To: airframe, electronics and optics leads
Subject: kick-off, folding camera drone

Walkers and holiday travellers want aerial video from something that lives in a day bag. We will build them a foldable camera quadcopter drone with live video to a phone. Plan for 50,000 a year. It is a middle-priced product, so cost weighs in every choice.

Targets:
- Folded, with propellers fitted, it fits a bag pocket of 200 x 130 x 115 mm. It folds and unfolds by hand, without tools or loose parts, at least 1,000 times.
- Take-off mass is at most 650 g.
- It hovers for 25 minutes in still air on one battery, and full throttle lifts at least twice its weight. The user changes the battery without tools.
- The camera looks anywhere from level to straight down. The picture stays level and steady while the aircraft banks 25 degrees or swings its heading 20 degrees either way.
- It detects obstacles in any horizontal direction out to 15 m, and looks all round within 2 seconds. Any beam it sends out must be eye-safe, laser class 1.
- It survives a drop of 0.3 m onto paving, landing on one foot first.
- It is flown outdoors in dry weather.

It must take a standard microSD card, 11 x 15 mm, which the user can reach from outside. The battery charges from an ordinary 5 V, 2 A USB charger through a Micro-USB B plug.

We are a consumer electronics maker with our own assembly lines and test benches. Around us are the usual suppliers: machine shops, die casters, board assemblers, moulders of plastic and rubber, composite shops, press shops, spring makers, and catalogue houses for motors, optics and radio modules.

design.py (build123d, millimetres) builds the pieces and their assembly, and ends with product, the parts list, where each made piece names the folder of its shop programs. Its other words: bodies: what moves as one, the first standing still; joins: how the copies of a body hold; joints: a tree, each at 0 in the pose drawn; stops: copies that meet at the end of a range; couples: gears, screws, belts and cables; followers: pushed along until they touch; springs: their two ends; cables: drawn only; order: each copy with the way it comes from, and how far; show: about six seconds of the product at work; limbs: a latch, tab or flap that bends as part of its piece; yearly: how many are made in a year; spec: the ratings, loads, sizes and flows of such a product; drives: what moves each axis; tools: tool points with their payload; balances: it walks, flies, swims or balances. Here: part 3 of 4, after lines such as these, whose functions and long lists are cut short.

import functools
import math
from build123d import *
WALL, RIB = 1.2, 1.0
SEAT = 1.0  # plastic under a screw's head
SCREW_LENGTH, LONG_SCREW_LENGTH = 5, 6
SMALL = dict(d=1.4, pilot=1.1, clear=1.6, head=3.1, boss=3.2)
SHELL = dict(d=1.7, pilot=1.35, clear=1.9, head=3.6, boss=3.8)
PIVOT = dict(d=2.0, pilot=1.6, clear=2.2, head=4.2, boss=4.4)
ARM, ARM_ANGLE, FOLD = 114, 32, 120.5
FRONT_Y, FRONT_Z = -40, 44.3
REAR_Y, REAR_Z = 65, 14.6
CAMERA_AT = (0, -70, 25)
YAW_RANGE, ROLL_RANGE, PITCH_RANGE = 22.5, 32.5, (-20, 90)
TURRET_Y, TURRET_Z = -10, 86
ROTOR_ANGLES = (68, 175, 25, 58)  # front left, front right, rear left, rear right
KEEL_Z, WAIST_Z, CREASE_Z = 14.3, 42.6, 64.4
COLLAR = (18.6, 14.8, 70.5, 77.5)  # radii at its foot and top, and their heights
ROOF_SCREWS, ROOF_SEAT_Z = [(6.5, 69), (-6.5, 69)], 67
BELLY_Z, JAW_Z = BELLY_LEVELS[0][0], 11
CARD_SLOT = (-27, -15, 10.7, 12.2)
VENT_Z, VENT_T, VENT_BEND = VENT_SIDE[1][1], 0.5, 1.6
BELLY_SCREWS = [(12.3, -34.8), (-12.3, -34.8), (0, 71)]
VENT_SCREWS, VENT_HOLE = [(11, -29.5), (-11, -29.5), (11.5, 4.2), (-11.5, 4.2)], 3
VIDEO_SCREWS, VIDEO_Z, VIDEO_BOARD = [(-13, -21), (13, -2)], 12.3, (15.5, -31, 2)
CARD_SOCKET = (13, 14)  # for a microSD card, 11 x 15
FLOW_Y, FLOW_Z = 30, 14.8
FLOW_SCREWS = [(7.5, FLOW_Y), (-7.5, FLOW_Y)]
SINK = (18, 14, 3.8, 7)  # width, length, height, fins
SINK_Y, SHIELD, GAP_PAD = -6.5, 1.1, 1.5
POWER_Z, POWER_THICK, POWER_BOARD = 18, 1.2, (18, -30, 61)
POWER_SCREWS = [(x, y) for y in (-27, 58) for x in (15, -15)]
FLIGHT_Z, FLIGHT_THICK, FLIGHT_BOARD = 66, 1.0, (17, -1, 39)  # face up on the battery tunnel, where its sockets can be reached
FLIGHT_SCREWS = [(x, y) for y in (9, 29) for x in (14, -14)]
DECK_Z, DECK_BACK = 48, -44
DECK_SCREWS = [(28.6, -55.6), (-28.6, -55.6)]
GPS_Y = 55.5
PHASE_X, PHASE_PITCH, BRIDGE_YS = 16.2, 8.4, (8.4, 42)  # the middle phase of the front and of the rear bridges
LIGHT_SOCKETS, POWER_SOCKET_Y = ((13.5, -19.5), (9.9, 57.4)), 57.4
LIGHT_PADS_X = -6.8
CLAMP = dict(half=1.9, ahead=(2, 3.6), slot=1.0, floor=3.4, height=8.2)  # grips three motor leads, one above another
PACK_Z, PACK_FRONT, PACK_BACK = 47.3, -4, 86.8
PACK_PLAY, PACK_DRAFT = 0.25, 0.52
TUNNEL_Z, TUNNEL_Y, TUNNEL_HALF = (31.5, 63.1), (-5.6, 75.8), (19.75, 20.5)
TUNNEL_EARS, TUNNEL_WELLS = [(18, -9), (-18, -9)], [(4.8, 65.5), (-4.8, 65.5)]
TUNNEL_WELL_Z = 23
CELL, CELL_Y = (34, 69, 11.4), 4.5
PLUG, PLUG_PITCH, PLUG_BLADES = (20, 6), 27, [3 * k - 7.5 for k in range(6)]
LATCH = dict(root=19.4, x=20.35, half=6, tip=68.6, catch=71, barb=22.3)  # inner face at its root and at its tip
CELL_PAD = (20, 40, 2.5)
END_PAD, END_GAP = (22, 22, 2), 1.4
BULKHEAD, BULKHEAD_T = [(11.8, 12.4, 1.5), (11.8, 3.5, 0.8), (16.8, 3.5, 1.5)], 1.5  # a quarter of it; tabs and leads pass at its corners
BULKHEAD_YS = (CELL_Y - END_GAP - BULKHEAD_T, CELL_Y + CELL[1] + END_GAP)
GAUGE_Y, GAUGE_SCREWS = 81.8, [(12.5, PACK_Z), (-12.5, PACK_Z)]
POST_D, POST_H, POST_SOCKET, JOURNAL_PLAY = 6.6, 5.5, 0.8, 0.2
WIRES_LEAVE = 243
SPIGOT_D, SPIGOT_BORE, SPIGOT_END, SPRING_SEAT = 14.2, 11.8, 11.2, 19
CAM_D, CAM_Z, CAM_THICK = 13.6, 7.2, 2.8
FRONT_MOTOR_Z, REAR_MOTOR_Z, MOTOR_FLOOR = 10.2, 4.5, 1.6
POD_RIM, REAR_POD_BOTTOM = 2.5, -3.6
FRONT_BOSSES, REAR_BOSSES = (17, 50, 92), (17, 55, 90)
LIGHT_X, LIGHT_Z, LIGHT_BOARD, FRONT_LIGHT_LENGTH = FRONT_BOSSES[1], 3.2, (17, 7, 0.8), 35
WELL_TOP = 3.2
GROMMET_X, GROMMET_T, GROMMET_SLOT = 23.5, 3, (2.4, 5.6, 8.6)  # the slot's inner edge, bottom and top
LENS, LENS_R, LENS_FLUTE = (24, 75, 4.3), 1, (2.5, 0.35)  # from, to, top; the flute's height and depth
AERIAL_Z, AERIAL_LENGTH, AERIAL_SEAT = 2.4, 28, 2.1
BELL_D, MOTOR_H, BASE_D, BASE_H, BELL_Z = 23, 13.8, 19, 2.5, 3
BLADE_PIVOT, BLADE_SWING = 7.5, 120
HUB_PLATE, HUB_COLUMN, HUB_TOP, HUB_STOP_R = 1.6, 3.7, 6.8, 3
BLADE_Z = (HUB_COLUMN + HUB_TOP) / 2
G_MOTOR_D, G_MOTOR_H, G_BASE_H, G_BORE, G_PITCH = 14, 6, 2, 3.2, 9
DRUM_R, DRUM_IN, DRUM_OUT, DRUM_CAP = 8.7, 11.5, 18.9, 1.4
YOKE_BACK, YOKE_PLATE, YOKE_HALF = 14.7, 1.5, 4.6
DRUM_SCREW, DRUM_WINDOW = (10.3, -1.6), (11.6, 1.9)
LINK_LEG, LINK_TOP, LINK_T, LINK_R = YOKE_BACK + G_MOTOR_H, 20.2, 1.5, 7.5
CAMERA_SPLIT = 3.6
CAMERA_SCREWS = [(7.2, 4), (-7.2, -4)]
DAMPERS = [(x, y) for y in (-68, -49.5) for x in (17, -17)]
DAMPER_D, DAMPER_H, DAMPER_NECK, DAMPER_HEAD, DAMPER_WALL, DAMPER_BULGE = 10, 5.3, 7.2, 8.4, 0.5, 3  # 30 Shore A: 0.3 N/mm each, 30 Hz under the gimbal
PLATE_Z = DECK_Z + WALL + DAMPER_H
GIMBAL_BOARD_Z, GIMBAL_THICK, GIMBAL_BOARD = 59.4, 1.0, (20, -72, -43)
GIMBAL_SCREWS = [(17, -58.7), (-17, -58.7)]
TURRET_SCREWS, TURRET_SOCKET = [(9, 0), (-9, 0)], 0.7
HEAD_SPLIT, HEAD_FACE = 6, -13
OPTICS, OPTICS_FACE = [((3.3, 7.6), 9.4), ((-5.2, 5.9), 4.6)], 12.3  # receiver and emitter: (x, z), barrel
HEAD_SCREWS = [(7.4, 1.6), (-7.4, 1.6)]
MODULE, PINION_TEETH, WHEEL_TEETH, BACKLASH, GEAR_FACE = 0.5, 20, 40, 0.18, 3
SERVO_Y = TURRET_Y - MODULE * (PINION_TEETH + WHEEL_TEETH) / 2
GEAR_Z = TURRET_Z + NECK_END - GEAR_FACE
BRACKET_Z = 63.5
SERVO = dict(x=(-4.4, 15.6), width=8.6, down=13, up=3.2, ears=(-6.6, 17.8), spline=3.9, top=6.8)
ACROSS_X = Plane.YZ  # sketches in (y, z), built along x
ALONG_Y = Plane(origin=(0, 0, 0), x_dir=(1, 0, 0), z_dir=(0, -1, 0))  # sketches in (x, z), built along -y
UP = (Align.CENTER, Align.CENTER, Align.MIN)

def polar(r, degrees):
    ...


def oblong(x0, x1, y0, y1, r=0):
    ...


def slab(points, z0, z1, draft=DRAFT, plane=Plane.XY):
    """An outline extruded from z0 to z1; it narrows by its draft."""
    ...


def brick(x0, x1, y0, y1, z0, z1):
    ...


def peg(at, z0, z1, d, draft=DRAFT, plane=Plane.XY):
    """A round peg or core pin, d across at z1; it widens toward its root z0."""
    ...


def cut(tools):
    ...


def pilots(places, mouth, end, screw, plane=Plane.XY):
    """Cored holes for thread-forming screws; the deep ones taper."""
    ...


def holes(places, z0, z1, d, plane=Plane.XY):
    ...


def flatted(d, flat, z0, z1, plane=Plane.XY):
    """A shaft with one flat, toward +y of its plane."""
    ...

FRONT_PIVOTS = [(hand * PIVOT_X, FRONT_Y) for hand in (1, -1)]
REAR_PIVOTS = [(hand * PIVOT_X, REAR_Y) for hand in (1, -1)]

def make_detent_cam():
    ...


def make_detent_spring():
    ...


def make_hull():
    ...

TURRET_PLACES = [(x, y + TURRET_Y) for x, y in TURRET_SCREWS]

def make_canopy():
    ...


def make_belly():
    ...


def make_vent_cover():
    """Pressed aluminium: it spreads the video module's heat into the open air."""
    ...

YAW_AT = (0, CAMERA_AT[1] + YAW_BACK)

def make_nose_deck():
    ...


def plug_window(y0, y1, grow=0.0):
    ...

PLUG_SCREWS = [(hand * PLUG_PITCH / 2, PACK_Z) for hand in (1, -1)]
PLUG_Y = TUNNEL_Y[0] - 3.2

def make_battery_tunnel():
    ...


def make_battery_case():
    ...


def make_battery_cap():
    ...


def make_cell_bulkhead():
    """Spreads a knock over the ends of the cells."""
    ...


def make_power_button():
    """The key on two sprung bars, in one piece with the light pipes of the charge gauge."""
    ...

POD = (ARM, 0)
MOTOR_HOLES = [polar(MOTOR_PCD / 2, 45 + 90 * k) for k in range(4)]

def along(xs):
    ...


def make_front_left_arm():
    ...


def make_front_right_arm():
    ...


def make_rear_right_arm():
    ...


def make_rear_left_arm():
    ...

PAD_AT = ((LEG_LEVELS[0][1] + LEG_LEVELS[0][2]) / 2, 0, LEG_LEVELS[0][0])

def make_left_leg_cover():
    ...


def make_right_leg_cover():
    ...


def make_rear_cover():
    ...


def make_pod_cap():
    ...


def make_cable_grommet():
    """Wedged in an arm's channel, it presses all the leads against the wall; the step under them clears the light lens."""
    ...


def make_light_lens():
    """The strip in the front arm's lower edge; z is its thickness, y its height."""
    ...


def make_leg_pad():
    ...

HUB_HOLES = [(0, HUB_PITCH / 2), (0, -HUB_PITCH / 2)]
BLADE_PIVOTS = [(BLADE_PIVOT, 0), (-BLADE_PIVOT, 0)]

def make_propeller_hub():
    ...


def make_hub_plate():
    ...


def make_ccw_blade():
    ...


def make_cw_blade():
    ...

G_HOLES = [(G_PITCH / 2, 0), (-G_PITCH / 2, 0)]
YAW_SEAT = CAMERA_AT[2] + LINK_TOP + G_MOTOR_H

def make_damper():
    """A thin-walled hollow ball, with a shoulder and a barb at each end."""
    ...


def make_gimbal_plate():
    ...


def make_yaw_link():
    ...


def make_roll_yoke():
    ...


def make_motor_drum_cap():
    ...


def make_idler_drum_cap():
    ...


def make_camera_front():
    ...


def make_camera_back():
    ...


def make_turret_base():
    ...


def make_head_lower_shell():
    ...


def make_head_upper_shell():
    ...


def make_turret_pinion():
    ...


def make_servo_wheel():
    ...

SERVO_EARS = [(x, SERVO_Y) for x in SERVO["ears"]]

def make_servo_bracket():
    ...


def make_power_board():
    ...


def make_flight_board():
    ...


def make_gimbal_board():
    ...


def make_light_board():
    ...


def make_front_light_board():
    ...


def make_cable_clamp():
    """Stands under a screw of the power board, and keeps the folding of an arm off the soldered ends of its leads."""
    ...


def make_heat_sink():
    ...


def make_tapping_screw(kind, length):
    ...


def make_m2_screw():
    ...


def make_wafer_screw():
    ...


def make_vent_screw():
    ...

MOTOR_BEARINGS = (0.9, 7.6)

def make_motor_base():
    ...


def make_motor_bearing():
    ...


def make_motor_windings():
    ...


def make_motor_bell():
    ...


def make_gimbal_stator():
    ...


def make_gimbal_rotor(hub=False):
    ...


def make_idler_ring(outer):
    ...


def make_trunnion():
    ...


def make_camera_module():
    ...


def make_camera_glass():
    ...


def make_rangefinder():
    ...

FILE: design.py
def make_optic(barrel):
    r = barrel / 2 - 0.75
    with BuildPart() as lens:
        with BuildSketch(Plane.XZ):
            with BuildLine():
                Polyline((0, 0.4 + r / 4), (0, 0), (r, 0), (r, 0.4))
                RadiusArc((r, 0.4), (0, 0.4 + r / 4), -2.2 * r)
            make_face()
        revolve(axis=Axis.Z)
    return lens.part


def make_servo_case():
    (x0, x1), half = SERVO["x"], SERVO["width"] / 2
    with BuildPart() as case:
        add(slab(oblong(x0, x1, -half, half, 0.6), -SERVO["down"], SERVO["up"], 0))
        add(slab(oblong(SERVO["ears"][0] - 1.7, SERVO["ears"][1] + 1.7, -half, half, 1), 0, 1, 0))
        add(peg((0, 0), 0, SERVO["up"] + 0.8, 2 * half - 0.4, 0))
        cut(holes(along(SERVO["ears"]), 0, 1, SMALL["clear"]) + holes([(0, 0)], 1, 9, SERVO["spline"] + 0.1))
    return case.part


def make_servo_output():
    with BuildPart() as shaft:
        add(flatted(SERVO["spline"], 1.62, 1, SERVO["top"]))
        cut(pilots([(0, 0)], SERVO["top"], 1.8, SMALL))
    return shaft.part


def make_cell():
    width, length, thick = CELL
    with BuildPart() as cell:
        add(slab(oblong(-width / 2, width / 2, 0, thick, 2), 0, -length, 0, ALONG_Y))
    return cell.part


def make_cell_pad():
    """Drawn free; the case squeezes it by a third."""
    with BuildPart() as pad:
        Box(*CELL_PAD, align=UP)
    return pad.part


def make_end_pad():
    """Drawn free; the cells squeeze it by a third."""
    with BuildPart() as pad:
        Box(*END_PAD, align=UP)
    return pad.part


def make_gap_pad():
    """Drawn free; the heat sink's fins press into it."""
    with BuildPart() as pad:
        Box(*SINK[:2], GAP_PAD, align=UP)
    return pad.part


def make_battery_socket():
    with BuildPart() as socket:
        add([plug_window(PACK_FRONT, BULKHEAD_YS[0] - 0.3), plug_window(PACK_FRONT + RIB, PACK_FRONT + 2.2, 1.5)])
        cut([brick(x - 0.45, x + 0.45, PACK_FRONT, PACK_FRONT + 4.6, PACK_Z - 2.2, PACK_Z + 2.2) for x in PLUG_BLADES])
    return socket.part


def make_battery_plug():
    with BuildPart() as plug:
        add([plug_window(PLUG_Y - 3, PACK_FRONT - PACK_PLAY), slab(oblong(-PLUG_PITCH / 2 - 2.5, PLUG_PITCH / 2 + 2.5, PACK_Z - 3, PACK_Z + 3, 2), -PLUG_Y, -PLUG_Y + WALL, 0, ALONG_Y)])
        add([brick(x - 0.4, x + 0.4, PLUG_Y, PACK_FRONT + 4.2, PACK_Z - 2, PACK_Z + 2) for x in PLUG_BLADES])
        cut(holes(PLUG_SCREWS, -PLUG_Y, -PLUG_Y + 2, SHELL["clear"], ALONG_Y))
    return plug.part


def make_battery_gauge():
    face = -GAUGE_Y
    with BuildPart() as gauge:
        add(slab(oblong(-15.5, 15.5, PACK_Z - 10.5, PACK_Z + 10.5, 1.5), face, face + 1, 0, ALONG_Y))
        add(slab(oblong(-9, 9, PACK_Z - 8, PACK_Z + 8), face + 1, face + 2.8, 0, ALONG_Y))
        add([slab(oblong(-3, 3, PACK_Z - 2, PACK_Z + 4), face, face - 2.6, 0, ALONG_Y), peg((0, PACK_Z + 1), face, -PACK_BACK + RIB + 0.25, 3, 0, ALONG_Y)])
        add(slab(oblong(-3.9, 3.9, PACK_Z - 9.4, PACK_Z - 6.6, 0.8), face, -PACK_BACK - 0.8, 0, ALONG_Y))
        cut([slab(oblong(-3.45, 3.45, PACK_Z - 8.95, PACK_Z - 7.05, 0.5), face - 1.5, -PACK_BACK - 1, 0, ALONG_Y), *holes(GAUGE_SCREWS, face, face + 1, SMALL["clear"], ALONG_Y)])
    return gauge.part


def make_video_module():
    half, y0, y1 = VIDEO_BOARD
    with BuildPart() as module:
        add(slab(oblong(-half, half, y0, y1, 1.5), VIDEO_Z, VIDEO_Z + 1, 0))
        add(brick(-9.5, 9.5, SINK_Y - 7.3, SINK_Y + 7.3, VIDEO_Z - SHIELD, VIDEO_Z))  # shield over the processor
        middle, (width, depth) = sum(CARD_SLOT[:2]) / 2, CARD_SOCKET
        add(brick(half - depth, half, middle - width / 2, middle + width / 2, CARD_SLOT[2], VIDEO_Z))
        cut(brick(half - depth + 1, half, middle - 5.6, middle + 5.6, CARD_SLOT[2] + 0.3, VIDEO_Z - 0.3))  # the way of the microSD card
        add([brick(-8, 8, -12, 0, VIDEO_Z + 1, VIDEO_Z + 3), brick(-8, 8, y0, y0 + 3, VIDEO_Z - 1.6, VIDEO_Z)])  # the sockets lie underneath, behind the vent cover
        cut(holes(VIDEO_SCREWS, VIDEO_Z, VIDEO_Z + 1, SHELL["clear"]))
    return module.part


def make_flow_camera():
    with BuildPart() as camera:
        add(slab(oblong(-9.3, 9.3, FLOW_Y - 6, FLOW_Y + 6, 1), FLOW_Z, FLOW_Z + 0.8, 0))
        add([peg((0, FLOW_Y), FLOW_Z, BELLY_Z + 0.3, 6, 0), brick(-4, 4, FLOW_Y - 4, FLOW_Y + 4, FLOW_Z - 2, FLOW_Z), brick(-3.5, 3.5, FLOW_Y + 2, FLOW_Y + 6, FLOW_Z, FLOW_Z + 2.4)])
        cut(holes(FLOW_SCREWS, FLOW_Z, FLOW_Z + 1, SMALL["clear"]) + [peg((0, FLOW_Y), BELLY_Z + 0.3, BELLY_Z + 0.9, 2, 55)])
    return camera.part


def make_satellite_receiver():
    with BuildPart() as receiver:
        Box(18, 18, 2, align=UP)  # shield can
        add([slab(oblong(-11, 11, -11, 11, 1.5), 2, 2.8, 0), slab(oblong(-9, 9, -9, 9, 2), 2.8, 6.8, 0)])  # board and ceramic patch
    return receiver.part


def make_aerial():
    with BuildPart() as aerial:
        Cylinder(1.2, AERIAL_LENGTH, align=UP)
    return aerial.part


# ---------------------------------------------------------------- where everything stands
CORNERS = ("front left", "front right", "rear left", "rear right")
FOLD_WAY = (1, -1, -1, 1)  # seen from above; the rotors turn the other way
ARM_HEADINGS = (-ARM_ANGLE, 180 + ARM_ANGLE, ARM_ANGLE, 180 - ARM_ANGLE)
HINGES = [Pos(*at, FRONT_Z) for at in FRONT_PIVOTS] + [Pos(*at, REAR_Z) for at in REAR_PIVOTS]
ARMS = [hinge * Rot(0, 0, heading) for hinge, heading in zip(HINGES, ARM_HEADINGS)]
MOTORS = [place * Pos(ARM, 0, z) for place, z in zip(ARMS, (FRONT_MOTOR_Z, FRONT_MOTOR_Z, REAR_MOTOR_Z, REAR_MOTOR_Z))]
BELLS = [Pos(place.position) * Rot(0, 0, angle) for place, angle in zip(MOTORS, ROTOR_ANGLES)]
HUBS = [place * Pos(0, 0, MOTOR_H) for place in BELLS]
BLADES = [[hub * Rot(0, 0, turn) * Pos(BLADE_PIVOT, 0, BLADE_Z) for turn in (0, 180)] for hub in HUBS]
FLIP = Rot(180, 0, 0)
FRONT_LIGHTS = [place * Pos(LIGHT_X, 0, LIGHT_Z + LIGHT_BOARD[2]) * Rot(0, 0, turn) * FLIP for place, turn in zip(ARMS, (0, 180))]
REAR_LIGHTS = [place * Pos(ARM, 0, REAR_POD_BOTTOM + LIGHT_BOARD[2]) * FLIP for place in ARMS[2:]]
LENSES = [place * Pos((LENS[0] + LENS[1]) / 2, 0, 0) * Rot(0, 0, turn) * Pos(0, -3.8, 0) * ALONG_Y.location for place, turn in zip(ARMS, (0, 180))]
GIMBAL = Pos(*CAMERA_AT)
YAW_MOTOR = Pos(*YAW_AT, YAW_SEAT) * Rot(0, 180, 0)
ROLL_MOTOR = GIMBAL * ALONG_Y.offset(-LINK_LEG).location
ROLL_ROTOR = ROLL_MOTOR * Rot(0, 0, 90)
PITCH_MOTOR = GIMBAL * Plane((DRUM_OUT, 0, 0), (0, 0, 1), (-1, 0, 0)).location
IDLER = GIMBAL * Plane((-DRUM_IN - 1.15, 0, 0), (0, 0, 1), (-1, 0, 0)).location
TURRET = Pos(0, TURRET_Y, TURRET_Z)
SERVO_AT = Pos(0, SERVO_Y, BRACKET_Z + WALL)


def from_above(places, z, frame=Pos()):
    return [frame * Pos(*at, z) for at in places]


def from_below(places, z, frame=Pos()):
    return [frame * Pos(*at, z) * FLIP for at in places]


def from_front(places, y, frame=Pos()):
    return from_above(places, -y, frame * ALONG_Y.location)


def from_behind(places, y, frame=Pos()):
    return from_below(places, -y, frame * ALONG_Y.location)


COVER_SCREWS = [from_below(along((*FRONT_BOSSES, ARM)), WELL_TOP - SEAT, place) for place in ARMS[:2]] + [from_below(along(REAR_BOSSES), WELL_TOP - SEAT, place) + from_below([POD], REAR_POD_BOTTOM - SEAT, place) for place in ARMS[2:]]

if __name__ == "__main__":
    shell_screw, small_screw, pivot_screw = make_tapping_screw(SHELL, SCREW_LENGTH), make_tapping_screw(SMALL, SCREW_LENGTH), make_tapping_screw(PIVOT, 8)
    long_screw, m2_screw, wafer_screw = make_tapping_screw(SHELL, LONG_SCREW_LENGTH), make_m2_screw(), make_wafer_screw()
    cam, spring, lens, pad, aerial, light = make_detent_cam(), make_detent_spring(), make_light_lens(), make_leg_pad(), make_aerial(), make_light_board()
    rear_cover, pod_cap, hub, hub_plate, damper = make_rear_cover(), make_pod_cap(), make_propeller_hub(), make_hub_plate(), make_damper()
    base, bearing, windings, bell = make_motor_base(), make_motor_bearing(), make_motor_windings(), make_motor_bell()
    cw_blade, ccw_blade, stator, rotor = make_cw_blade(), make_ccw_blade(), make_gimbal_stator(), make_gimbal_rotor()
    cell, cell_pad, clamp, grommet = make_cell(), make_cell_pad(), make_cable_clamp(), make_cable_grommet()
    bulkhead, end_pad, front_light, vent_screw = make_cell_bulkhead(), make_end_pad(), make_front_light_board(), make_vent_screw()
    assembly = Compound(children=[
        Pos() * make_hull(),  # Hull-1
        Pos() * make_canopy(),  # Canopy-1
        Pos() * make_belly(),  # Belly-1
        Pos() * make_vent_cover(),  # Vent cover-1
        Pos() * make_nose_deck(),  # Nose deck-1
        Pos() * make_battery_tunnel(),  # Battery tunnel-1
        Pos() * make_battery_plug(),  # Battery plug-1
        Pos(0, 0, POWER_Z) * make_power_board(),  # Power board-1
        Pos(0, 0, FLIGHT_Z) * make_flight_board(),  # Flight board-1
        Pos(0, 0, GIMBAL_BOARD_Z) * make_gimbal_board(),  # Gimbal board-1
        Pos() * make_video_module(),  # Video module-1
        Pos(0, SINK_Y, VIDEO_Z - SHIELD) * make_heat_sink(),  # Heat sink-1
        Pos(0, SINK_Y, VENT_Z + VENT_T) * make_gap_pad(),  # Thermal pad-1
        Pos() * make_flow_camera(),  # Flow camera-1
        Pos(0, GPS_Y, TUNNEL_Z[1]) * make_satellite_receiver(),  # Satellite receiver-1
        *[place * shell_screw for place in from_below(BELLY_SCREWS, KEEL_Z - SEAT)],  # Belly screw
        *[place * vent_screw for place in from_below(VENT_SCREWS, VENT_Z)],  # Vent screw
        *[place * shell_screw for place in from_below(VIDEO_SCREWS, VIDEO_Z)],  # Video screw
        *[place * clamp for place in from_above(POWER_SCREWS, POWER_Z + POWER_THICK)],  # Cable clamp
        *[place * long_screw for place in from_above(POWER_SCREWS, POWER_Z + POWER_THICK + SEAT)],  # Power board screw
        *[place * shell_screw for place in from_above(TUNNEL_EARS, TUNNEL_Z[0] + WALL) + from_below(TUNNEL_WELLS, TUNNEL_WELL_Z - SEAT)],  # Tunnel screw
        *[place * shell_screw for place in from_front(PLUG_SCREWS, PLUG_Y - WALL)],  # Plug screw
        *[place * shell_screw for place in from_above(DECK_SCREWS, DECK_Z + WALL)],  # Deck screw
        *[place * shell_screw for place in from_above(ROOF_SCREWS, ROOF_SEAT_Z + SEAT)],  # Roof screw
        *[place * small_screw for place in from_above(FLIGHT_SCREWS, FLIGHT_Z + FLIGHT_THICK)],  # Flight board screw
        *[place * small_screw for place in from_above(GIMBAL_SCREWS, GIMBAL_BOARD_Z + GIMBAL_THICK)],  # Gimbal board screw
        *[place * small_screw for place in from_above(FLOW_SCREWS, FLOW_Z + 0.8)],  # Flow camera screw
        # arms
        ARMS[0] * make_front_left_arm(),  # Front left arm-1
        ARMS[1] * make_front_right_arm(),  # Front right arm-1
        ARMS[2] * make_rear_left_arm(),  # Rear left arm-1
        ARMS[3] * make_rear_right_arm(),  # Rear right arm-1
        ARMS[0] * make_left_leg_cover(),  # Left leg cover-1
        ARMS[1] * make_right_leg_cover(),  # Right leg cover-1
        *[place * rear_cover for place in ARMS[2:]],  # Rear arm cover
        *[place * pod_cap for place in ARMS[2:]],  # Pod cap
        *[place * Pos(GROMMET_X, 0, 0) * Rot(0, 0, 90 - 90 * hand) * grommet for place, hand in zip(ARMS, FOLD_WAY)],  # Cable grommet
        *[place * lens for place in LENSES],  # Light lens
        *[place * front_light for place in FRONT_LIGHTS],  # Front light board
        *[place * light for place in REAR_LIGHTS],  # Light board
        *[place * Pos(*PAD_AT) * pad for place in ARMS[:2]],  # Leg pad
        *[place * Pos(*PAD_AT) * Pos(0, 0, AERIAL_Z) * aerial for place in ARMS[:2]],  # Aerial
        *[place * long_screw for places in COVER_SCREWS for place in places],  # Cover screw
        *[place * cam for place in HINGES],  # Detent cam
        *[place * Pos(0, 0, CAM_Z + CAM_THICK) * spring for place in HINGES],  # Detent spring
        *[place * Pos(0, 0, POST_H - SEAT) * FLIP * pivot_screw for place in HINGES],  # Pivot screw
        # rotors
        *[place * base for place in MOTORS],  # Motor base
        *[place * windings for place in MOTORS],  # Motor windings
        *[place * Pos(0, 0, z) * bearing for place in MOTORS for z in MOTOR_BEARINGS],  # Motor bearing
        *[place * bell for place in BELLS],  # Motor bell
        *[place * m2_screw for motor in MOTORS for place in from_below(MOTOR_HOLES, -MOTOR_FLOOR, motor)],  # Motor screw with locking patch
        *[place * hub for place in HUBS],  # Propeller hub
        *[place * m2_screw for frame in HUBS for place in from_above(HUB_HOLES, HUB_PLATE, frame)],  # Hub screw with thread lock
        *[place * cw_blade for place in BLADES[0] + BLADES[3]],  # Propeller blade CW
        *[place * ccw_blade for place in BLADES[1] + BLADES[2]],  # Propeller blade CCW
        *[place * Pos(0, 0, HUB_TOP) * hub_plate for place in HUBS],  # Hub plate
        *[place * long_screw for frame in HUBS for place in from_above(BLADE_PIVOTS, HUB_TOP + WALL, frame)],  # Blade screw
        # gimbal
        *[place * damper for place in from_above(DAMPERS, PLATE_Z - DAMPER_H / 2)],  # Damper
        Pos() * make_gimbal_plate(),  # Gimbal plate-1
        YAW_MOTOR * stator,  # Yaw motor stator-1
        YAW_MOTOR * rotor,  # Yaw motor rotor-1
        GIMBAL * make_yaw_link(),  # Yaw link-1
        ROLL_MOTOR * stator,  # Roll motor stator-1
        ROLL_ROTOR * rotor,  # Roll motor rotor-1
        GIMBAL * make_roll_yoke(),  # Roll yoke-1
        PITCH_MOTOR * stator,  # Pitch motor stator-1
        PITCH_MOTOR * make_gimbal_rotor(hub=True),  # Pitch motor rotor-1
        GIMBAL * make_motor_drum_cap(),  # Motor drum cap-1
        GIMBAL * make_idler_drum_cap(),  # Idler drum cap-1
        IDLER * make_idler_ring(True),  # Idler bearing outer ring-1
        IDLER * make_idler_ring(False),  # Idler bearing inner ring-1
        IDLER * Pos(0, 0, -4.6) * make_trunnion(),  # Trunnion-1
        GIMBAL * make_camera_front(),  # Camera front shell-1
        GIMBAL * make_camera_back(),  # Camera back shell-1
        GIMBAL * make_camera_module(),  # Camera module-1
        GIMBAL * make_camera_glass(),  # Camera glass-1
        *[place * small_screw for place in from_behind(CAMERA_SCREWS, CAMERA_SPLIT + SEAT, GIMBAL)],  # Camera screw
        *[place * small_screw for place in from_above([DRUM_SCREW], DRUM_OUT + SEAT, GIMBAL * ACROSS_X.location) + from_below([DRUM_SCREW], -DRUM_OUT - SEAT, GIMBAL * ACROSS_X.location)],  # Drum screw
        *[place * wafer_screw for place in from_below(G_HOLES, -WALL, YAW_MOTOR) + from_below(G_HOLES, -WALL, ROLL_MOTOR) + from_below(G_HOLES, -SEAT, PITCH_MOTOR)],  # Stator screw with locking patch
        *[place * wafer_screw for place in from_above(G_HOLES, G_MOTOR_H + LINK_T, YAW_MOTOR) + from_above(G_HOLES, G_MOTOR_H + YOKE_PLATE, ROLL_ROTOR)],  # Link screw with locking patch
        # turret
        TURRET * make_turret_base(),  # Turret base-1
        TURRET * make_head_lower_shell(),  # Head lower shell-1
        TURRET * make_head_upper_shell(),  # Head upper shell-1
        TURRET * make_rangefinder(),  # Rangefinder-1
        from_front([OPTICS[0][0]], -OPTICS_FACE - 0.3, TURRET)[0] * make_optic(OPTICS[0][1]),  # Receiver lens-1
        from_front([OPTICS[1][0]], -OPTICS_FACE - 0.3, TURRET)[0] * make_optic(OPTICS[1][1]),  # Emitter lens-1
        Pos(0, TURRET_Y, GEAR_Z) * make_turret_pinion(),  # Turret pinion-1
        Pos(0, SERVO_Y, GEAR_Z) * make_servo_wheel(),  # Servo wheel-1
        Pos() * make_servo_bracket(),  # Servo bracket-1
        SERVO_AT * make_servo_case(),  # Servo case-1
        SERVO_AT * make_servo_output(),  # Servo output-1

        *[place * small_screw for place in from_below(HEAD_SCREWS, HEAD_SPLIT - SEAT, TURRET)],  # Head screw
        *[place * small_screw for place in from_below(TURRET_PLACES, COLLAR[3] - WALL - TURRET_SOCKET - SEAT)],  # Turret screw
        *[place * small_screw for place in from_above(SERVO_EARS, BRACKET_Z + WALL + 1)],  # Servo screw
        Pos(0, SERVO_Y, GEAR_Z + GEAR_FACE - 0.4) * small_screw,  # Wheel screw-1
        # battery
        Pos() * make_battery_case(),  # Battery case-1
        Pos() * make_battery_cap(),  # Battery cap-1
        Pos() * make_power_button(),  # Power button-1
        Pos() * make_battery_gauge(),  # Battery protection board-1
        Pos() * make_battery_socket(),  # Battery socket-1
        *[Pos(0, CELL_Y, z) * cell for z in (PACK_Z - CELL[2], PACK_Z)],  # Battery cell
        *[Pos(0, CELL_Y + CELL[1] / 2, z) * cell_pad for z in (PACK_Z - CELL[2] - CELL_PAD[2], PACK_Z + CELL[2])],  # Cell pad
        *[place * bulkhead for y in BULKHEAD_YS for place in from_behind([(0, PACK_Z)], y)],  # Cell bulkhead
        *[place * end_pad for place in from_behind([(0, PACK_Z)], BULKHEAD_YS[0] + BULKHEAD_T) + from_front([(0, PACK_Z)], BULKHEAD_YS[1])],  # End pad
        *[place * small_screw for place in from_front(GAUGE_SCREWS, GAUGE_Y - 1)],  # Battery board screw
    ])


# ---------------------------------------------------------------- the product
def named(piece, *numbers):
    return [f"{piece}-{n}" for n in numbers]


def run(piece, count, k=0):
    """The k-th set of so many copies."""
    return named(piece, *range(k * count + 1, (k + 1) * count + 1))


def spot(place, *at):
    return [round(v, 2) for v in (place * Pos(*at)).position]


def way(place, *axis):
    return [round(v, 4) for v in (place * Pos(*axis)).position - place.position]


def put(copies, direction=None, travel=30, **more):
    return {"put": [copies] if isinstance(copies, str) else copies, **({"from": direction, "travel": travel} if direction else {}), **more}


def made(material, finish, folder, **more):
    return {"folder": folder, "material": material, "finish": finish, **more}


def unit(name, material, finish, grams, **more):
    return {"bought": name, "material": material, "finish": finish, "grams": grams, **more}


def tapped(places, d, pitch, z0, z1):
    return [{"male": False, "d": d, "pitch": pitch, "from": [*at, z0], "to": [*at, z1]} for at in places]


ABOVE, BELOW, AHEAD, BEHIND, LEFT, RIGHT = [0, 0, 1], [0, 0, -1], [0, -1, 0], [0, 1, 0], [1, 0, 0], [-1, 0, 0]
GREY, DARK, BLACK = "#55565a plastic", "#2b2b2e plastic", "#151517 plastic"
ARM_NAMES = [f"{corner.capitalize()} arm-1" for corner in CORNERS]
COVER_NAMES = ["Left leg cover-1", "Right leg cover-1", *run("Rear arm cover", 2)]
BLADE_NAMES = [run("Propeller blade CW", 2), run("Propeller blade CCW", 2), run("Propeller blade CCW", 2, 1), run("Propeller blade CW", 2, 1)]
MOTOR_SCREW, HUB_SCREW, STATOR_SCREW, LINK_SCREW = "Motor screw with locking patch", "Hub screw with thread lock", "Stator screw with locking patch", "Link screw with locking patch"
ROTOR_MOTOR = "brushless outrunner motor 1806, 1700 KV, 7.6 V 9 A, shaft 2"
GIMBAL_MOTOR = "flat brushless gimbal motor 14 x 6, hollow shaft 3.2, ball bearings, Hall angle encoder, 7.6 V 0.4 A"
PITCH_UNIT = "flat brushless gimbal motor 14 x 6, flatted hollow shaft 3.2, ball bearings, Hall angle encoder, 7.6 V 0.4 A"
SERVO_UNIT = "hobby servo sub-micro 3.7 g, 5 V 0.3 A, 0.07 N m, 180 deg, with potentiometer"
RANGEFINDER = "infrared laser rangefinder module 20 m, class 1, 5 V 0.4 W"
WAFER = unit("wafer head screw M1.4 x 3, cross recess", "mild steel", "blackened steel", 0.04, threads=[{"male": True, "d": 1.4, "pitch": 0.3, "from": [0, 0, 0], "to": [0, 0, -3]}])
SHELL_SCREW, LONG_SCREW, SMALL_SCREW = (
    {"bought": f"TAPPING {kind['d']}x{length}", "finish": "blackened steel"} for kind, length in ((SHELL, SCREW_LENGTH), (SHELL, LONG_SCREW_LENGTH), (SMALL, SCREW_LENGTH)))
STATOR_THREADS = tapped(G_HOLES, 1.4, 0.3, 0, G_BASE_H + 0.5)
ROTOR_THREADS = tapped(G_HOLES, 1.4, 0.3, G_MOTOR_H, G_MOTOR_H - 2)

PIECES = {
    **{name: made("ABS", GREY, name.lower().replace(" ", "_")) for name in (
        "Hull", "Canopy", "Belly", "Rear left arm", "Rear right arm", "Left leg cover", "Right leg cover", "Rear arm cover", "Battery cap")},
    **{name: made("ABS", DARK, name.lower().replace(" ", "_")) for name in (
        "Turret base", "Head lower shell", "Head upper shell", "Camera front shell", "Camera back shell", "Motor drum cap", "Idler drum cap")},
    **{name: made("ABS", BLACK, name.lower().replace(" ", "_")) for name in ("Nose deck", "Battery tunnel", "Battery case", "Servo bracket")},
    **{name: made("PA6-GF30", BLACK, name.lower().replace(" ", "_")) for name in ("Propeller hub", "Hub plate", "Propeller blade CW", "Propeller blade CCW", "Yaw link")},
    **{name: made("FR4", "green", name.lower().replace(" ", "_")) for name in ("Power board", "Flight board", "Gimbal board", "Light board", "Front light board")},
    "Roll yoke": made("PA6-GF30", "#45464a plastic", "roll_yoke"),
    **{name: made("PA6-GF30", GREY, name.lower().replace(" ", "_")) for name in ("Front left arm", "Front right arm")},
    "Vent cover": made("aluminium 5052-H32", "aluminium", "vent_cover"),
    "Cell bulkhead": made("PC", BLACK, "cell_bulkhead"),
    "Gimbal plate": made("PC", BLACK, "gimbal_plate"),
    "Pod cap": made("PC", "#1f1d22 plastic", "pod_cap"),  # smoked, with the rear light behind it
    "Light lens": made("PC", "#77767a plastic", "light_lens"),
    "Power button": made("PC", "#c9ccd0 plastic", "power_button"),
    "Leg pad": made("silicone", "black rubber", "leg_pad"),
    "Cable grommet": made("silicone", "black rubber", "cable_grommet"),
    "Damper": made("silicone", "grey rubber", "damper"),
    "Detent cam": made("acetal (POM)", "white plastic", "detent_cam"),
    "Servo wheel": made("acetal (POM)", "white plastic", "servo_wheel"),
    "Cable clamp": made("PA6", "white plastic", "cable_clamp"),
    "Turret pinion": made("PA6", "white plastic", "turret_pinion"),
    "Detent spring": made("stainless steel 304", "stainless steel", "detent_spring"),
    "Heat sink": made("aluminium 6063-T6", "aluminium", "heat_sink"),
    "Motor base": unit(ROTOR_MOTOR, "aluminium 6061", "black anodised", 1.7, threads=tapped(MOTOR_HOLES, 2, 0.4, 0, BASE_H)),
    "Motor windings": unit(ROTOR_MOTOR, "copper on silicon steel", "copper", 8.8),
    "Motor bearing": unit(ROTOR_MOTOR, "bearing steel", "steel", 0.25),
    "Motor bell": unit(ROTOR_MOTOR, "aluminium and steel", "aluminium", 8.0, threads=tapped(HUB_HOLES, 2, 0.4, MOTOR_H, MOTOR_H - 2.5)),
    **{f"{axis} motor stator": unit(name, "copper on silicon steel", "black anodised", 2.8, threads=STATOR_THREADS) for axis, name in (("Yaw", GIMBAL_MOTOR), ("Roll", GIMBAL_MOTOR), ("Pitch", PITCH_UNIT))},
    **{f"{axis} motor rotor": unit(GIMBAL_MOTOR, "aluminium and steel", "black anodised", 2.2, threads=ROTOR_THREADS) for axis in ("Yaw", "Roll")},
    "Pitch motor rotor": unit(PITCH_UNIT, "aluminium and steel", "black anodised", 2.3),
    "Idler bearing outer ring": {"bought": "BEARING 683"},
    "Idler bearing inner ring": {"bought": "BEARING 683"},
    "Trunnion": {"bought": "ISO2338 3x8"},
    "Camera module": unit("camera module 12 MP with M8 lens and inertial sensor, 3.3 V 0.5 W", "glass, PC and FR4", "#10203a plastic", 2.5),
    "Camera glass": unit("coated cover glass 16.2 x 13.2 x 0.7", "glass", "clear", 0.35),
    "Rangefinder": unit(RANGEFINDER, "PC and FR4", BLACK, 4.5),
    "Receiver lens": unit(RANGEFINDER, "glass", "#20242e plastic", 0.15),
    "Emitter lens": unit(RANGEFINDER, "glass", "#20242e plastic", 0.03),
    "Servo case": unit(SERVO_UNIT, "PA6, glass-filled", BLACK, 3.5),
    "Servo output": unit(SERVO_UNIT, "acetal", "white plastic", 0.2),
    "Video module": unit("5 GHz Wi-Fi video and control link module with microSD socket, 5 V 2 W", "FR4", "#1c3a66 plastic", 7),
    "Flow camera": unit("optical flow camera module, 3.3 V 0.15 W", "FR4", BLACK, 1.2),
    "Satellite receiver": unit("GNSS receiver with ceramic patch, compass and shield, 5 V 0.2 W", "ceramic and FR4", "#c9b38a plastic", 8),
    "Aerial": unit("sleeve dipole aerial 5 GHz on 0.81 coax", "brass", "brass", 0.6),
    "Battery cell": unit("lithium polymer pouch cell 113469, 3.8 V, 3.4 Ah, 15 C", "cell in aluminium foil", "aluminium", 68),
    "Cell pad": unit("self-adhesive foam pad 20 x 40 x 2.5", "foam", "black foam", 0.2),
    "End pad": unit("self-adhesive foam pad 22 x 22 x 2", "foam", "black foam", 0.1),
    "Thermal pad": unit("self-adhesive thermal gap pad 18 x 14 x 1.5, 3 W/mK", "silicone", "grey rubber", 1),
    "Battery protection board": unit("2S protection, balance and USB charge board, 7.6 V 45 A, with thermistor, power switch and gauge lights", "FR4", "green", 5),
    "Battery socket": unit("blade connector socket, 6 poles, 3 mm pitch, 45 A", "PA6 and plated brass", BLACK, 2.3),
    "Battery plug": unit("blade connector plug, 6 poles, 3 mm pitch, 45 A", "PA6 and plated brass", BLACK, 2.8),
    **{f"{use} screw": SHELL_SCREW for use in ("Belly", "Video", "Tunnel", "Plug", "Deck", "Roof")},
    **{f"{use} screw": LONG_SCREW for use in ("Power board", "Cover", "Blade")},
    **{f"{use} screw": SMALL_SCREW for use in ("Flight board", "Gimbal board", "Flow camera", "Camera", "Drum", "Head", "Turret", "Servo", "Wheel", "Battery board")},
    "Vent screw": unit("wafer head tapping screw 1.7 x 5, cross recess", "mild steel", "zinc steel", 0.12, threads=[{"male": True, "d": SHELL["d"], "pitch": -0.64, "from": [0, 0, 0], "to": [0, 0, -SCREW_LENGTH]}]),
    "Pivot screw": {"bought": "TAPPING 2x8", "finish": "blackened steel"},
    MOTOR_SCREW: {"bought": "ISO7045 M2x4"},
    HUB_SCREW: {"bought": "ISO7045 M2x4"},
    STATOR_SCREW: WAFER,
    LINK_SCREW: WAFER,
}

BODIES, JOINTS, STOPS, FOLLOWERS, SPRINGS, DRIVES, ARM_STEPS = {"fuselage": ["Hull-1"]}, [], [], [], [], [], []
STOWED_HUB, STOWED_BLADES = 120, 186  # from the arm's heading, toward the fuselage


def stowed(k):
    """Rotor k turned across its arm, with both blades swung back along it."""
    corner, hand = CORNERS[k], FOLD_WAY[k]
    turn, swing = (ARM_HEADINGS[k] + hand * STOWED_HUB - ROTOR_ANGLES[k] + 180) % 360 - 180, STOWED_BLADES - STOWED_HUB
    return {f"{corner} rotor": turn, f"{corner} blade 1": hand * swing, f"{corner} blade 2": hand * (swing - 180)}


for k, corner in enumerate(CORNERS):
    n, hand, front = k + 1, FOLD_WAY[k], k < 2
    motor = [f"Motor base-{n}", f"Motor windings-{n}", *run("Motor bearing", 2, k)]
    fittings = [f"Light lens-{n}", f"Leg pad-{n}", f"Aerial-{n}"] if front else [f"Pod cap-{n - 2}"]
    lamp = f"Front light board-{n}" if front else f"Light board-{n - 2}"
    BODIES[f"{corner} arm"] = [ARM_NAMES[k], COVER_NAMES[k], lamp, f"Cable grommet-{n}", *fittings, *motor, *run(MOTOR_SCREW, 4, k), *run("Cover screw", 4, k)]
    BODIES[f"{corner} cam"] = [f"Detent cam-{n}"]
    BODIES[f"{corner} rotor"] = [f"Motor bell-{n}", f"Propeller hub-{n}", f"Hub plate-{n}", *run(HUB_SCREW, 2, k), *run("Blade screw", 2, k)]
    first = stowed(k) if not front else {**stowed(k + 2), f"{CORNERS[k + 2]} fold": FOLD, **stowed(k)}  # these make room for the fold; they don't lock it
    JOINTS += [
        {"name": f"{corner} fold", "type": "hinge", "on": "fuselage", "moves": f"{corner} arm", "at": spot(HINGES[k], 0, 0, 7), "axis": [0, 0, hand], "range": [0, FOLD], "after": first, "lifted": front, "holds_by": [f"Detent cam-{n}", ARM_NAMES[k]]},
        {"name": f"{corner} detent", "type": "slide", "on": "fuselage", "moves": f"{corner} cam", "at": spot(HINGES[k], 0, 0, CAM_Z), "axis": ABOVE, "range": [0, SPIGOT_END - CAM_Z - CAM_THICK]},
        {"name": f"{corner} rotor", "type": "hinge", "on": f"{corner} arm", "moves": f"{corner} rotor", "at": spot(MOTORS[k], 0, 0, 6), "axis": ABOVE},
    ]
    STOPS += [{"joint": f"{corner} fold", "at": end, "between": [ARM_NAMES[k], "Hull-1"]} for end in (0, FOLD)]
    FOLLOWERS.append({"joint": f"{corner} detent", "between": [f"Detent cam-{n}", ARM_NAMES[k]], "toward": -1})
    SPRINGS.append({"copy": f"Detent spring-{n}", "from": ["fuselage", spot(HINGES[k], 0, 0, SPRING_SEAT)], "to": [f"{corner} cam", spot(HINGES[k], 0, 0, CAM_Z + CAM_THICK)]})
    DRIVES.append({"joint": f"{corner} rotor", "by": [f"Motor windings-{n}", f"Motor bell-{n}"], "rated": 0.03, "peak": 0.05, "speed": 54000})  # 5.3 A, 9 A, 9,000 rpm
    for b, blade in enumerate(BLADE_NAMES[k]):
        name = f"{corner} blade {b + 1}"
        BODIES[name] = [blade]
        JOINTS.append({"name": name, "type": "hinge", "on": f"{corner} rotor", "moves": name, "at": spot(BLADES[k][b], 0, 0, 0), "axis": ABOVE, "range": [-BLADE_SWING, BLADE_SWING], "holds_by": "load"})  # flung straight in flight
        STOPS += [{"joint": name, "at": end, "between": [blade, f"Propeller hub-{n}"]} for end in (-BLADE_SWING, BLADE_SWING)]
    closing = [put(f"Light lens-{n}", BELOW), put(f"@{corner} leg", BELOW)] if front else [put(COVER_NAMES[k], BELOW), put(fittings, BELOW)]
    foot = {"group": f"{corner} foot", "steps": [put(f"Leg pad-{n}"), put(f"Aerial-{n}", ABOVE, 10)]}
    leg = [{"group": f"{corner} leg", "steps": [put(COVER_NAMES[k]), foot, put(f"@{corner} foot", BELOW, 35)]}] if front else []  # its coax is laid in with the other leads, before the grommet
    ARM_STEPS.append({"group": f"{corner} arm", "steps": [
        put(ARM_NAMES[k]), put([*motor, f"Motor bell-{n}"], ABOVE), put(run(MOTOR_SCREW, 4, k), BELOW), put(lamp, BELOW), *leg, put(f"Cable grommet-{n}", BELOW),
        *closing, put(run("Cover screw", 4, k), BELOW, 50)]})

BODIES.update({
    "yaw link": ["Yaw link-1", "Yaw motor rotor-1", "Roll motor stator-1", *run(LINK_SCREW, 2), *run(STATOR_SCREW, 2, 1)],
    "roll yoke": ["Roll yoke-1", "Roll motor rotor-1", "Pitch motor stator-1", "Motor drum cap-1", "Idler drum cap-1", "Idler bearing outer ring-1", *run("Drum screw", 2), *run(LINK_SCREW, 2, 1), *run(STATOR_SCREW, 2, 2)],
    "camera": ["Camera front shell-1", "Camera back shell-1", "Camera module-1", "Camera glass-1", "Pitch motor rotor-1", "Trunnion-1", "Idler bearing inner ring-1", *run("Camera screw", 2)],
    "turret head": ["Head lower shell-1", "Head upper shell-1", "Rangefinder-1", "Receiver lens-1", "Emitter lens-1", "Turret pinion-1", *run("Head screw", 2)],
    "servo wheel": ["Servo wheel-1", "Servo output-1", "Wheel screw-1"],
    "battery": ["Battery case-1", "Battery cap-1", "Power button-1", "Battery protection board-1", "Battery socket-1", *run("Battery cell", 2), *run("Cell pad", 2), *run("Cell bulkhead", 2), *run("End pad", 2), *run("Battery board screw", 2)],
})
LATCH_SWING, LATCH_BOX = 4.4, LATCH["half"] + 0.6
JOINTS += [
    {"name": "gimbal yaw", "type": "hinge", "on": "fuselage", "moves": "yaw link", "at": spot(YAW_MOTOR, 0, 0, 3), "axis": ABOVE, "range": [-YAW_RANGE, YAW_RANGE]},
    {"name": "gimbal roll", "type": "hinge", "on": "yaw link", "moves": "roll yoke", "at": spot(ROLL_MOTOR, 0, 0, 3), "axis": BEHIND, "range": [-ROLL_RANGE, ROLL_RANGE]},
    {"name": "gimbal pitch", "type": "hinge", "on": "roll yoke", "moves": "camera", "at": list(CAMERA_AT), "axis": LEFT, "range": list(PITCH_RANGE)},
    {"name": "turret", "type": "hinge", "on": "fuselage", "moves": "turret head", "at": spot(TURRET, 0, 0, -6), "axis": ABOVE, "range": [-180, 180]},
    {"name": "servo", "type": "hinge", "on": "fuselage", "moves": "servo wheel", "at": spot(SERVO_AT, 0, 0, 3), "axis": ABOVE},
    {"name": "battery", "type": "slide", "on": "fuselage", "moves": "battery", "at": [0, 40, PACK_Z], "axis": BEHIND, "range": [0, 85], "comes_out": True, "lifted": True,
     "after": {"left latch": LATCH_SWING, "right latch": LATCH_SWING}, "holds_by": ["Battery cap-1", "Hull-1"]},
]
STOPS.append({"joint": "battery", "at": 0, "between": ["Battery case-1", "Battery tunnel-1"]})
DRIVES += [{"joint": f"gimbal {axis.lower()}", "by": [f"{axis} motor stator-1", f"{axis} motor rotor-1"], "rated": 0.002, "peak": 0.005, "speed": 120} for axis in ("Yaw", "Roll", "Pitch")]  # 0.15 A, 0.38 A
DRIVES.append({"joint": "turret", "by": ["Servo case-1", "Servo output-1"], "rated": 0.012, "peak": 0.032, "speed": 400})
LIMBS = [{"name": name, "of": "Battery cap-1", "box": [[min(hand * 19.2, hand * 23.4), LATCH["tip"] - 0.5, PACK_Z - LATCH_BOX], [max(hand * 19.2, hand * 23.4), PACK_BACK - 0.3, PACK_Z + LATCH_BOX]],
          "at": [hand * (LATCH["root"] + WALL / 2), PACK_BACK - 0.3, PACK_Z], "axis": [0, 0, -hand], "range": [0, LATCH_SWING]} for name, hand in (("left latch", 1), ("right latch", -1))]

JOINS = [
    ["Heat sink-1", "Video module-1", "glue"], ["Satellite receiver-1", "Battery tunnel-1", "glue"],  # adhesive tapes, drawn without thickness
    ["Thermal pad-1", "Vent cover-1", "glue"],
    *[[f"Leg pad-{n}", cover, "snap"] for n, cover in zip((1, 2), COVER_NAMES)], *[[f"Aerial-{n}", f"Leg pad-{n}", "press"] for n in (1, 2)],
    *[[grommet_copy, arm_copy, "press"] for grommet_copy, arm_copy in zip(run("Cable grommet", 4), ARM_NAMES)],
    *[[damper_copy, holder, "snap"] for damper_copy in run("Damper", 4) for holder in ("Nose deck-1", "Gimbal plate-1")],
    ["Camera glass-1", "Camera front shell-1", "glue"], ["Camera module-1", "Camera front shell-1", "glue"],
    ["Pitch motor rotor-1", "Camera front shell-1", "glue"], ["Trunnion-1", "Camera front shell-1", "glue"],
    ["Idler bearing outer ring-1", "Roll yoke-1", "glue"], ["Idler bearing inner ring-1", "Trunnion-1", "press"],  # an m6 dowel in the bearing's bore
    ["Turret pinion-1", "Head lower shell-1", "glue"],
    ["Battery cap-1", "Battery case-1", "weld"],  # ultrasonic
    ["Power button-1", "Battery cap-1", "glue"], ["Battery socket-1", "Battery case-1", "glue"],
    ["Battery cell-1", "Battery cell-2", "glue"], *[[f"Cell pad-{n}", f"Battery cell-{n}", "glue"] for n in (1, 2)],
    *[[f"End pad-{n}", other, "glue"] for n in (1, 2) for other in (f"Cell bulkhead-{n}", "Battery cell-1")],
]

ORDER = [
    put("Hull-1"),
    {"group": "video", "steps": [put("Video module-1"), put("Heat sink-1", BELOW)]}, put("@video", BELOW), put(run("Video screw", 2), BELOW),
    # the flow camera's lead is laid along the floor first, and plugged in as the belly is offered up
    put("Power board-1", ABOVE, 60), put(run("Cable clamp", 4), ABOVE, 60), put(run("Power board screw", 4), ABOVE, 60),
    put(named("Detent spring", 3, 4), BELOW), put(named("Detent cam", 3, 4), BELOW),
    ARM_STEPS[2], put("@rear left arm", BELOW, 35), ARM_STEPS[3], put("@rear right arm", BELOW, 35),
    {"group": "belly", "steps": [put("Belly-1"), put("Flow camera-1", ABOVE), put(run("Flow camera screw", 2), ABOVE)]}, put("@belly", BELOW),
    put(run("Belly screw", 3) + named("Pivot screw", 3, 4), BELOW),
    ARM_STEPS[0], put("@front left arm", ABOVE, 60), ARM_STEPS[1], put("@front right arm", ABOVE, 60),
    # the leads of all four arms are soldered now, while the power board lies open, and its sockets are plugged from above
    {"group": "deck", "steps": [put("Nose deck-1"), put(run("Damper", 4), ABOVE, 10), put("Gimbal plate-1", ABOVE, 10)]}, put("@deck", ABOVE, 50), put(run("Deck screw", 2), ABOVE),
    # the camera's lead is led out through the hub's seat before its shell is closed; its plug, 2.6 x 1 in section, is drawn lengthwise through the hollow shafts,
    # then the bare leads of inertial sensor and motors, whose insulation-displacement plugs are pressed on afterwards
    {"group": "gimbal", "steps": [
        put("Yaw link-1"), put(["Yaw motor stator-1", "Yaw motor rotor-1"], ABOVE), put(run(LINK_SCREW, 2), BELOW),
        put(["Roll motor stator-1", "Roll motor rotor-1"], AHEAD), put(run(STATOR_SCREW, 2, 1), BEHIND), put("Roll yoke-1", AHEAD), put(run(LINK_SCREW, 2, 1), AHEAD),
        {"group": "camera", "steps": [put("Camera front shell-1"), put("Camera glass-1", AHEAD), put("Camera module-1", BEHIND), put("Camera back shell-1", BEHIND), put(run("Camera screw", 2), BEHIND)]},
        put("@camera", AHEAD), put(["Pitch motor stator-1", "Pitch motor rotor-1"], LEFT), put("Motor drum cap-1", LEFT), put([*run(STATOR_SCREW, 2, 2), "Drum screw-1"], LEFT),
        {"group": "idler", "steps": [put("Trunnion-1"), put(["Idler bearing outer ring-1", "Idler bearing inner ring-1"], RIGHT)]}, put("@idler", RIGHT), put("Idler drum cap-1", RIGHT), put("Drum screw-2", RIGHT)]},
    put("@gimbal", BELOW, 50), put(run(STATOR_SCREW, 2), ABOVE), put("Gimbal board-1", ABOVE), put(run("Gimbal board screw", 2), ABOVE),
    {"group": "tunnel", "steps": [
        put("Battery tunnel-1"), put("Battery plug-1", AHEAD), put(run("Plug screw", 2), AHEAD), put("Flight board-1", ABOVE), put(run("Flight board screw", 4), ABOVE)]},
    put("@tunnel", ABOVE, 50), put(run("Tunnel screw", 2), ABOVE, 50), put("Satellite receiver-1", ABOVE),
    # aerials, camera and link lead are plugged into the video module from below
    {"group": "vent", "steps": [put("Vent cover-1"), put("Thermal pad-1", ABOVE)]}, put("@vent", BELOW), put(run("Vent screw", 4), BELOW),
    put(named("Detent cam", 1, 2), ABOVE), put(named("Detent spring", 1, 2), ABOVE),
    {"group": "canopy", "steps": [
        put("Canopy-1"),
        {"group": "turret", "steps": [
            put("Head lower shell-1"), put(["Rangefinder-1", "Receiver lens-1", "Emitter lens-1"], ABOVE), put("Head upper shell-1", ABOVE), put(run("Head screw", 2), BELOW),
            put("Turret base-1", BELOW), put("Turret pinion-1", BELOW)]},
        put("@turret", ABOVE),  # the rangefinder's crimped cores went through the neck, and were then pushed into their plug
        {"group": "servo", "steps": [put("Servo bracket-1"), put(["Servo case-1", "Servo output-1"], ABOVE), put(run("Servo screw", 2), ABOVE), put("Servo wheel-1", ABOVE), put("Wheel screw-1", ABOVE)]},
        put("@servo", BELOW), put(run("Turret screw", 2), BELOW)]},
    # the turret's leads are plugged in with the canopy 40 above its seat; the pivot screws catch before the springs bear, and draw it home
    put("@canopy", ABOVE, 40), put(run("Roof screw", 2), ABOVE), put(named("Pivot screw", 1, 2) + run("Tunnel screw", 2, 1), BELOW, 50),
    put(run("Propeller hub", 4), ABOVE), put(run(HUB_SCREW, 8), ABOVE), put(sum(BLADE_NAMES, []), ABOVE), put(run("Hub plate", 4), ABOVE), put(run("Blade screw", 8), ABOVE),
    {"group": "battery", "steps": [
        put("Battery case-1"), put("Battery socket-1", BEHIND, 100),
        {"group": "cells", "steps": [put("Battery cell-1"), put("Battery cell-2", ABOVE), put("Cell pad-1", BELOW), put("Cell pad-2", ABOVE),
                                     put("End pad-1", AHEAD), put("Cell bulkhead-1", AHEAD), put("End pad-2", BEHIND), put("Cell bulkhead-2", BEHIND)]}, put("@cells", BEHIND, 100),
        {"group": "cap", "steps": [put("Battery cap-1"), put("Power button-1", AHEAD), put("Battery protection board-1", AHEAD), put(run("Battery board screw", 2), AHEAD)]}, put("@cap", BEHIND)]},
    put("@battery", BEHIND, 100),
]

# Supply rails
#   7.6 V, 7 A in hover and 38 A at full throttle: two cells (51 A) -> protection board with power switch -> socket and plug (45 A each) -> 14 AWG pair -> power board
#   7.6 V, 2 A behind a 3 A fuse on the power board: flight board and gimbal board
#   5 V, 2 A: step-down converter on the flight board, for video module, satellite receiver, servo and rangefinder
#   3.3 V, 150 mA: a linear regulator on each of power, flight and gimbal board, for the controllers, sensors and flow camera
# Drivers and inputs
#   four rotor motors, 9 A peak each: a bridge of six MOSFETs on the power board, three leads of 0.25 mm2 through the arm, its hinge and a clamp
#   white front lights, 30 mA each, and red rear lights, 15 mA: for each pair a resettable fuse and a MOSFET on the power board, which the flight board blinks; two cores in each arm
#   three gimbal motors, 0.4 A, and their Hall encoders: drivers on the gimbal board, for each two twisted leads of three 32 AWG cores, through the hollow shafts
#   camera: the video module, by a round bundle of micro-coax, and its inertial sensor the gimbal board, by four cores, through the same shafts
#   two aerials in the legs: the video module, a coax each
#   a socket each on the flight board, no two alike: JST SH with 3 poles for the servo, 4 for the rangefinder, 5 for the video module, 6 for the gimbal board,
#   7 for the satellite receiver and 10 for the power board; JST SUR with 5 poles for the flow camera, the only one on 3.3 V
#   the power button switches the battery rail off on the protection board, which stops all drives
PHASE_D, COAX_D, LEAD_D, TAB_T, BATTERY_D, STRAP_T = 1.2, 0.8, 0.6, 0.3, 3.5, 0.5
CAMERA_LEAD_D, MOTOR_LEAD_D, SENSOR_LEAD_D, LEAD_BEND = 1.4, 0.8, 0.7, 3.7
MOTOR_LANES = dict(pitch=((0.4, 0.3), (1.15, 0)), roll=((-0.4, 0.3), (-1.15, 0)), yaw=((-2.2, 0), (2.2, 0)))  # of the windings' and the encoder's lead
LOOM = [(5.2, 2.0), (5.2, 3.4), (6.5, 3.7), (6.5, 2.6), (6.5, 1.7)]  # round the hinge post: radius, height
POWER_TOP, FLIGHT_MOUTH, GIMBAL_TOP = POWER_Z + POWER_THICK, FLIGHT_Z + FLIGHT_THICK + 1.5, GIMBAL_BOARD_Z + GIMBAL_THICK
VIDEO_MOUTH, LEADS_Z = (VIDEO_BOARD[1], VIDEO_Z - 0.8), PLATE_Z + 2.8


def passing(body, points, frame=Pos(), hands=(1, 1)):
    """Points (x, y, z, direction) of a cable on a body; hands mirrors them in x and y."""
    flip = lambda x, y, z: (x * hands[0], y * hands[1], z)
    return [[body, spot(frame, *flip(*at)), way(frame, *Vector(flip(*heading)).normalized())] for *at, heading in points]


def cable(d, colour, *stretches):
    return {"d": d, "finish": f"{colour} rubber", "through": sum(stretches, [])}


def pair(stretches, apart=(0.3, 0.4, 0), colours=("red", "black")):
    shifted = lambda k: [[body, [round(v + (2 * k + 1 - len(colours)) * step, 2) for v, step in zip(at, apart)], heading] for body, at, heading in sum(stretches, [])]
    return [cable(LEAD_D, colour, shifted(k)) for k, colour in enumerate(colours)]


def through_arm(k, wire, far, near):
    """A wire from its start in arm k, along the channel, round the hinge post and on to its end in the fuselage.

    Folding winds up to 14 mm of it onto the post, out of a bight in the hull; it leaves along the tangent, away from both stops.
    """
    r, z = LOOM[wire]
    leaves, lane, hand = ARM_ANGLE + WIRES_LEAVE, -2.9 if r < 6 else -4.1, 1 - 2 * (k % 2)
    ring = lambda angle, on=0: (*(Vector(*polar(r, angle), z) + polar(on, angle - 90)), (*polar(1, angle - 90), 0))
    channel = [(x, lane, z + 4.3, RIGHT) for x in ((FRONT_BOSSES if k < 2 else REAR_BOSSES)[-1] - 2, 55, 21) if x < far[-1][0]]
    arm_side = passing(f"{CORNERS[k]} arm", [*far, *channel, (9.5, lane + 0.8, z, RIGHT), ring(-62 if r < 6 else -52)], ARMS[k], (1, FOLD_WAY[k]))
    post_side = passing("fuselage", [ring(leaves), ring(leaves, 5.5)], ARMS[k], (1, FOLD_WAY[k]))
    return arm_side, post_side, passing("fuselage", near, hands=(hand, 1))


def front_bight(x, z, end_x):
    """An S that hangs behind the gimbal bay."""
    return [(x, -32.5, z - 1, BEHIND), (x, -27, 40, BELOW), ((x + end_x) / 2, -32, 35.2, (end_x - x, -10, 0)), (end_x, -36.6, 30.4, BELOW)]


def rear_bight(out, z0, z1):
    """A hairpin that climbs in the tail."""
    level = lambda share: z0 + (z1 - z0) * share
    return [(19.4 + 0.8 * out, 69.6 + 0.6 * out, level(0.25), (-0.55, 0.8, 0.3)), (14.6, 73.6 + 0.6 * out, level(0.55), (-1, 0, 0.35)), (10.4, 69.2, level(0.88), (0, -1, 0.25))]


def arm_cables(k):
    front = k < 2
    motor_z, (light_x, light_y) = FRONT_MOTOR_Z if front else REAR_MOTOR_Z, LIGHT_SOCKETS[not front]
    entry = lambda wire: (FRONT_Z if front else REAR_Z) + LOOM[wire][1]
    cables = []
    for wire, colour in enumerate(("white", "grey", "black")):
        across, pad = 1.3 * (1 - wire), BRIDGE_YS[not front] + (wire - 1) * PHASE_PITCH * (1 if front else -1)
        far = [(ARM - 8.1, across, motor_z + 3.2, BELOW), (ARM - 12.1, across, motor_z - 0.8, RIGHT)]
        level, (clamp_x, screw_y) = POWER_TOP + 4.2 + 1.25 * wire, POWER_SCREWS[0 if front else 2]
        clamped = [(clamp_x, screw_y - ahead, level, BEHIND) for ahead in CLAMP["ahead"][::-1]] if front else [(clamp_x, screw_y - ahead, level, AHEAD) for ahead in CLAMP["ahead"]]
        if front:
            near = [*front_bight(12 + across, entry(wire), 14.5 + across), *clamped, (16.4, -19.5, level, BEHIND), (14.8, -10, level, BEHIND), (14.8, -6 if wire else -5, level, BEHIND)]
        else:
            near = [*rear_bight(1.3 * (wire == 2), entry(wire), level), *clamped]
        near += [(PHASE_X, pad + (POWER_TOP - level) * (1 if front else -1), level, BEHIND if front else AHEAD)] * (wire > 0)
        cables.append(cable(PHASE_D, colour, *through_arm(k, wire, far, [*near, (PHASE_X, pad, POWER_TOP, BELOW)])))
    socket = (light_x, light_y, POWER_TOP + 4.2, BELOW)
    if front:
        pads = LIGHT_X + LIGHT_PADS_X * FOLD_WAY[k]
        far = [(pads, -1.8, LIGHT_Z + LIGHT_BOARD[2], ABOVE), (pads - 4, -4, LOOM[3][1] + 4.3, RIGHT)]
        near = [(9.2, -32.5, entry(3) - 1, BEHIND), (9.2, -19, 43, (0, 1, -0.3)), (12, -13.5, 36, BELOW), socket]
    else:
        far = [(ARM + LIGHT_PADS_X, -1.8, REAR_POD_BOTTOM + LIGHT_BOARD[2], ABOVE), (ARM - 11.5, -2, 1.9, RIGHT), (ARM - 15.5, -2.3, 2.6, (-1, -0.15, 0.35))]
        near = [*rear_bight(1.3, entry(3), 22), (light_x - 1, 61, 27.5, AHEAD), socket]
    cables += pair(through_arm(k, 3, far, near), (0, 0.2, 0.24), ("dark red", "black"))
    if front:
        far = [(PAD_AT[0], 0, PAD_AT[2] + AERIAL_Z + AERIAL_LENGTH, ABOVE), (PAD_AT[0], 0, -0.5, ABOVE), (ARM + 5.5, -1.6, 4.6, (-1, -0.35, 0)), (ARM, -2.9, 4.6, RIGHT), (ARM - 15.5, -2.4, 4.6, RIGHT)]
        cables.append(cable(COAX_D, "black", *through_arm(k, 4, far, [*front_bight(7.6, entry(4), 6.5), *to_video(6.5)])))
    return cables
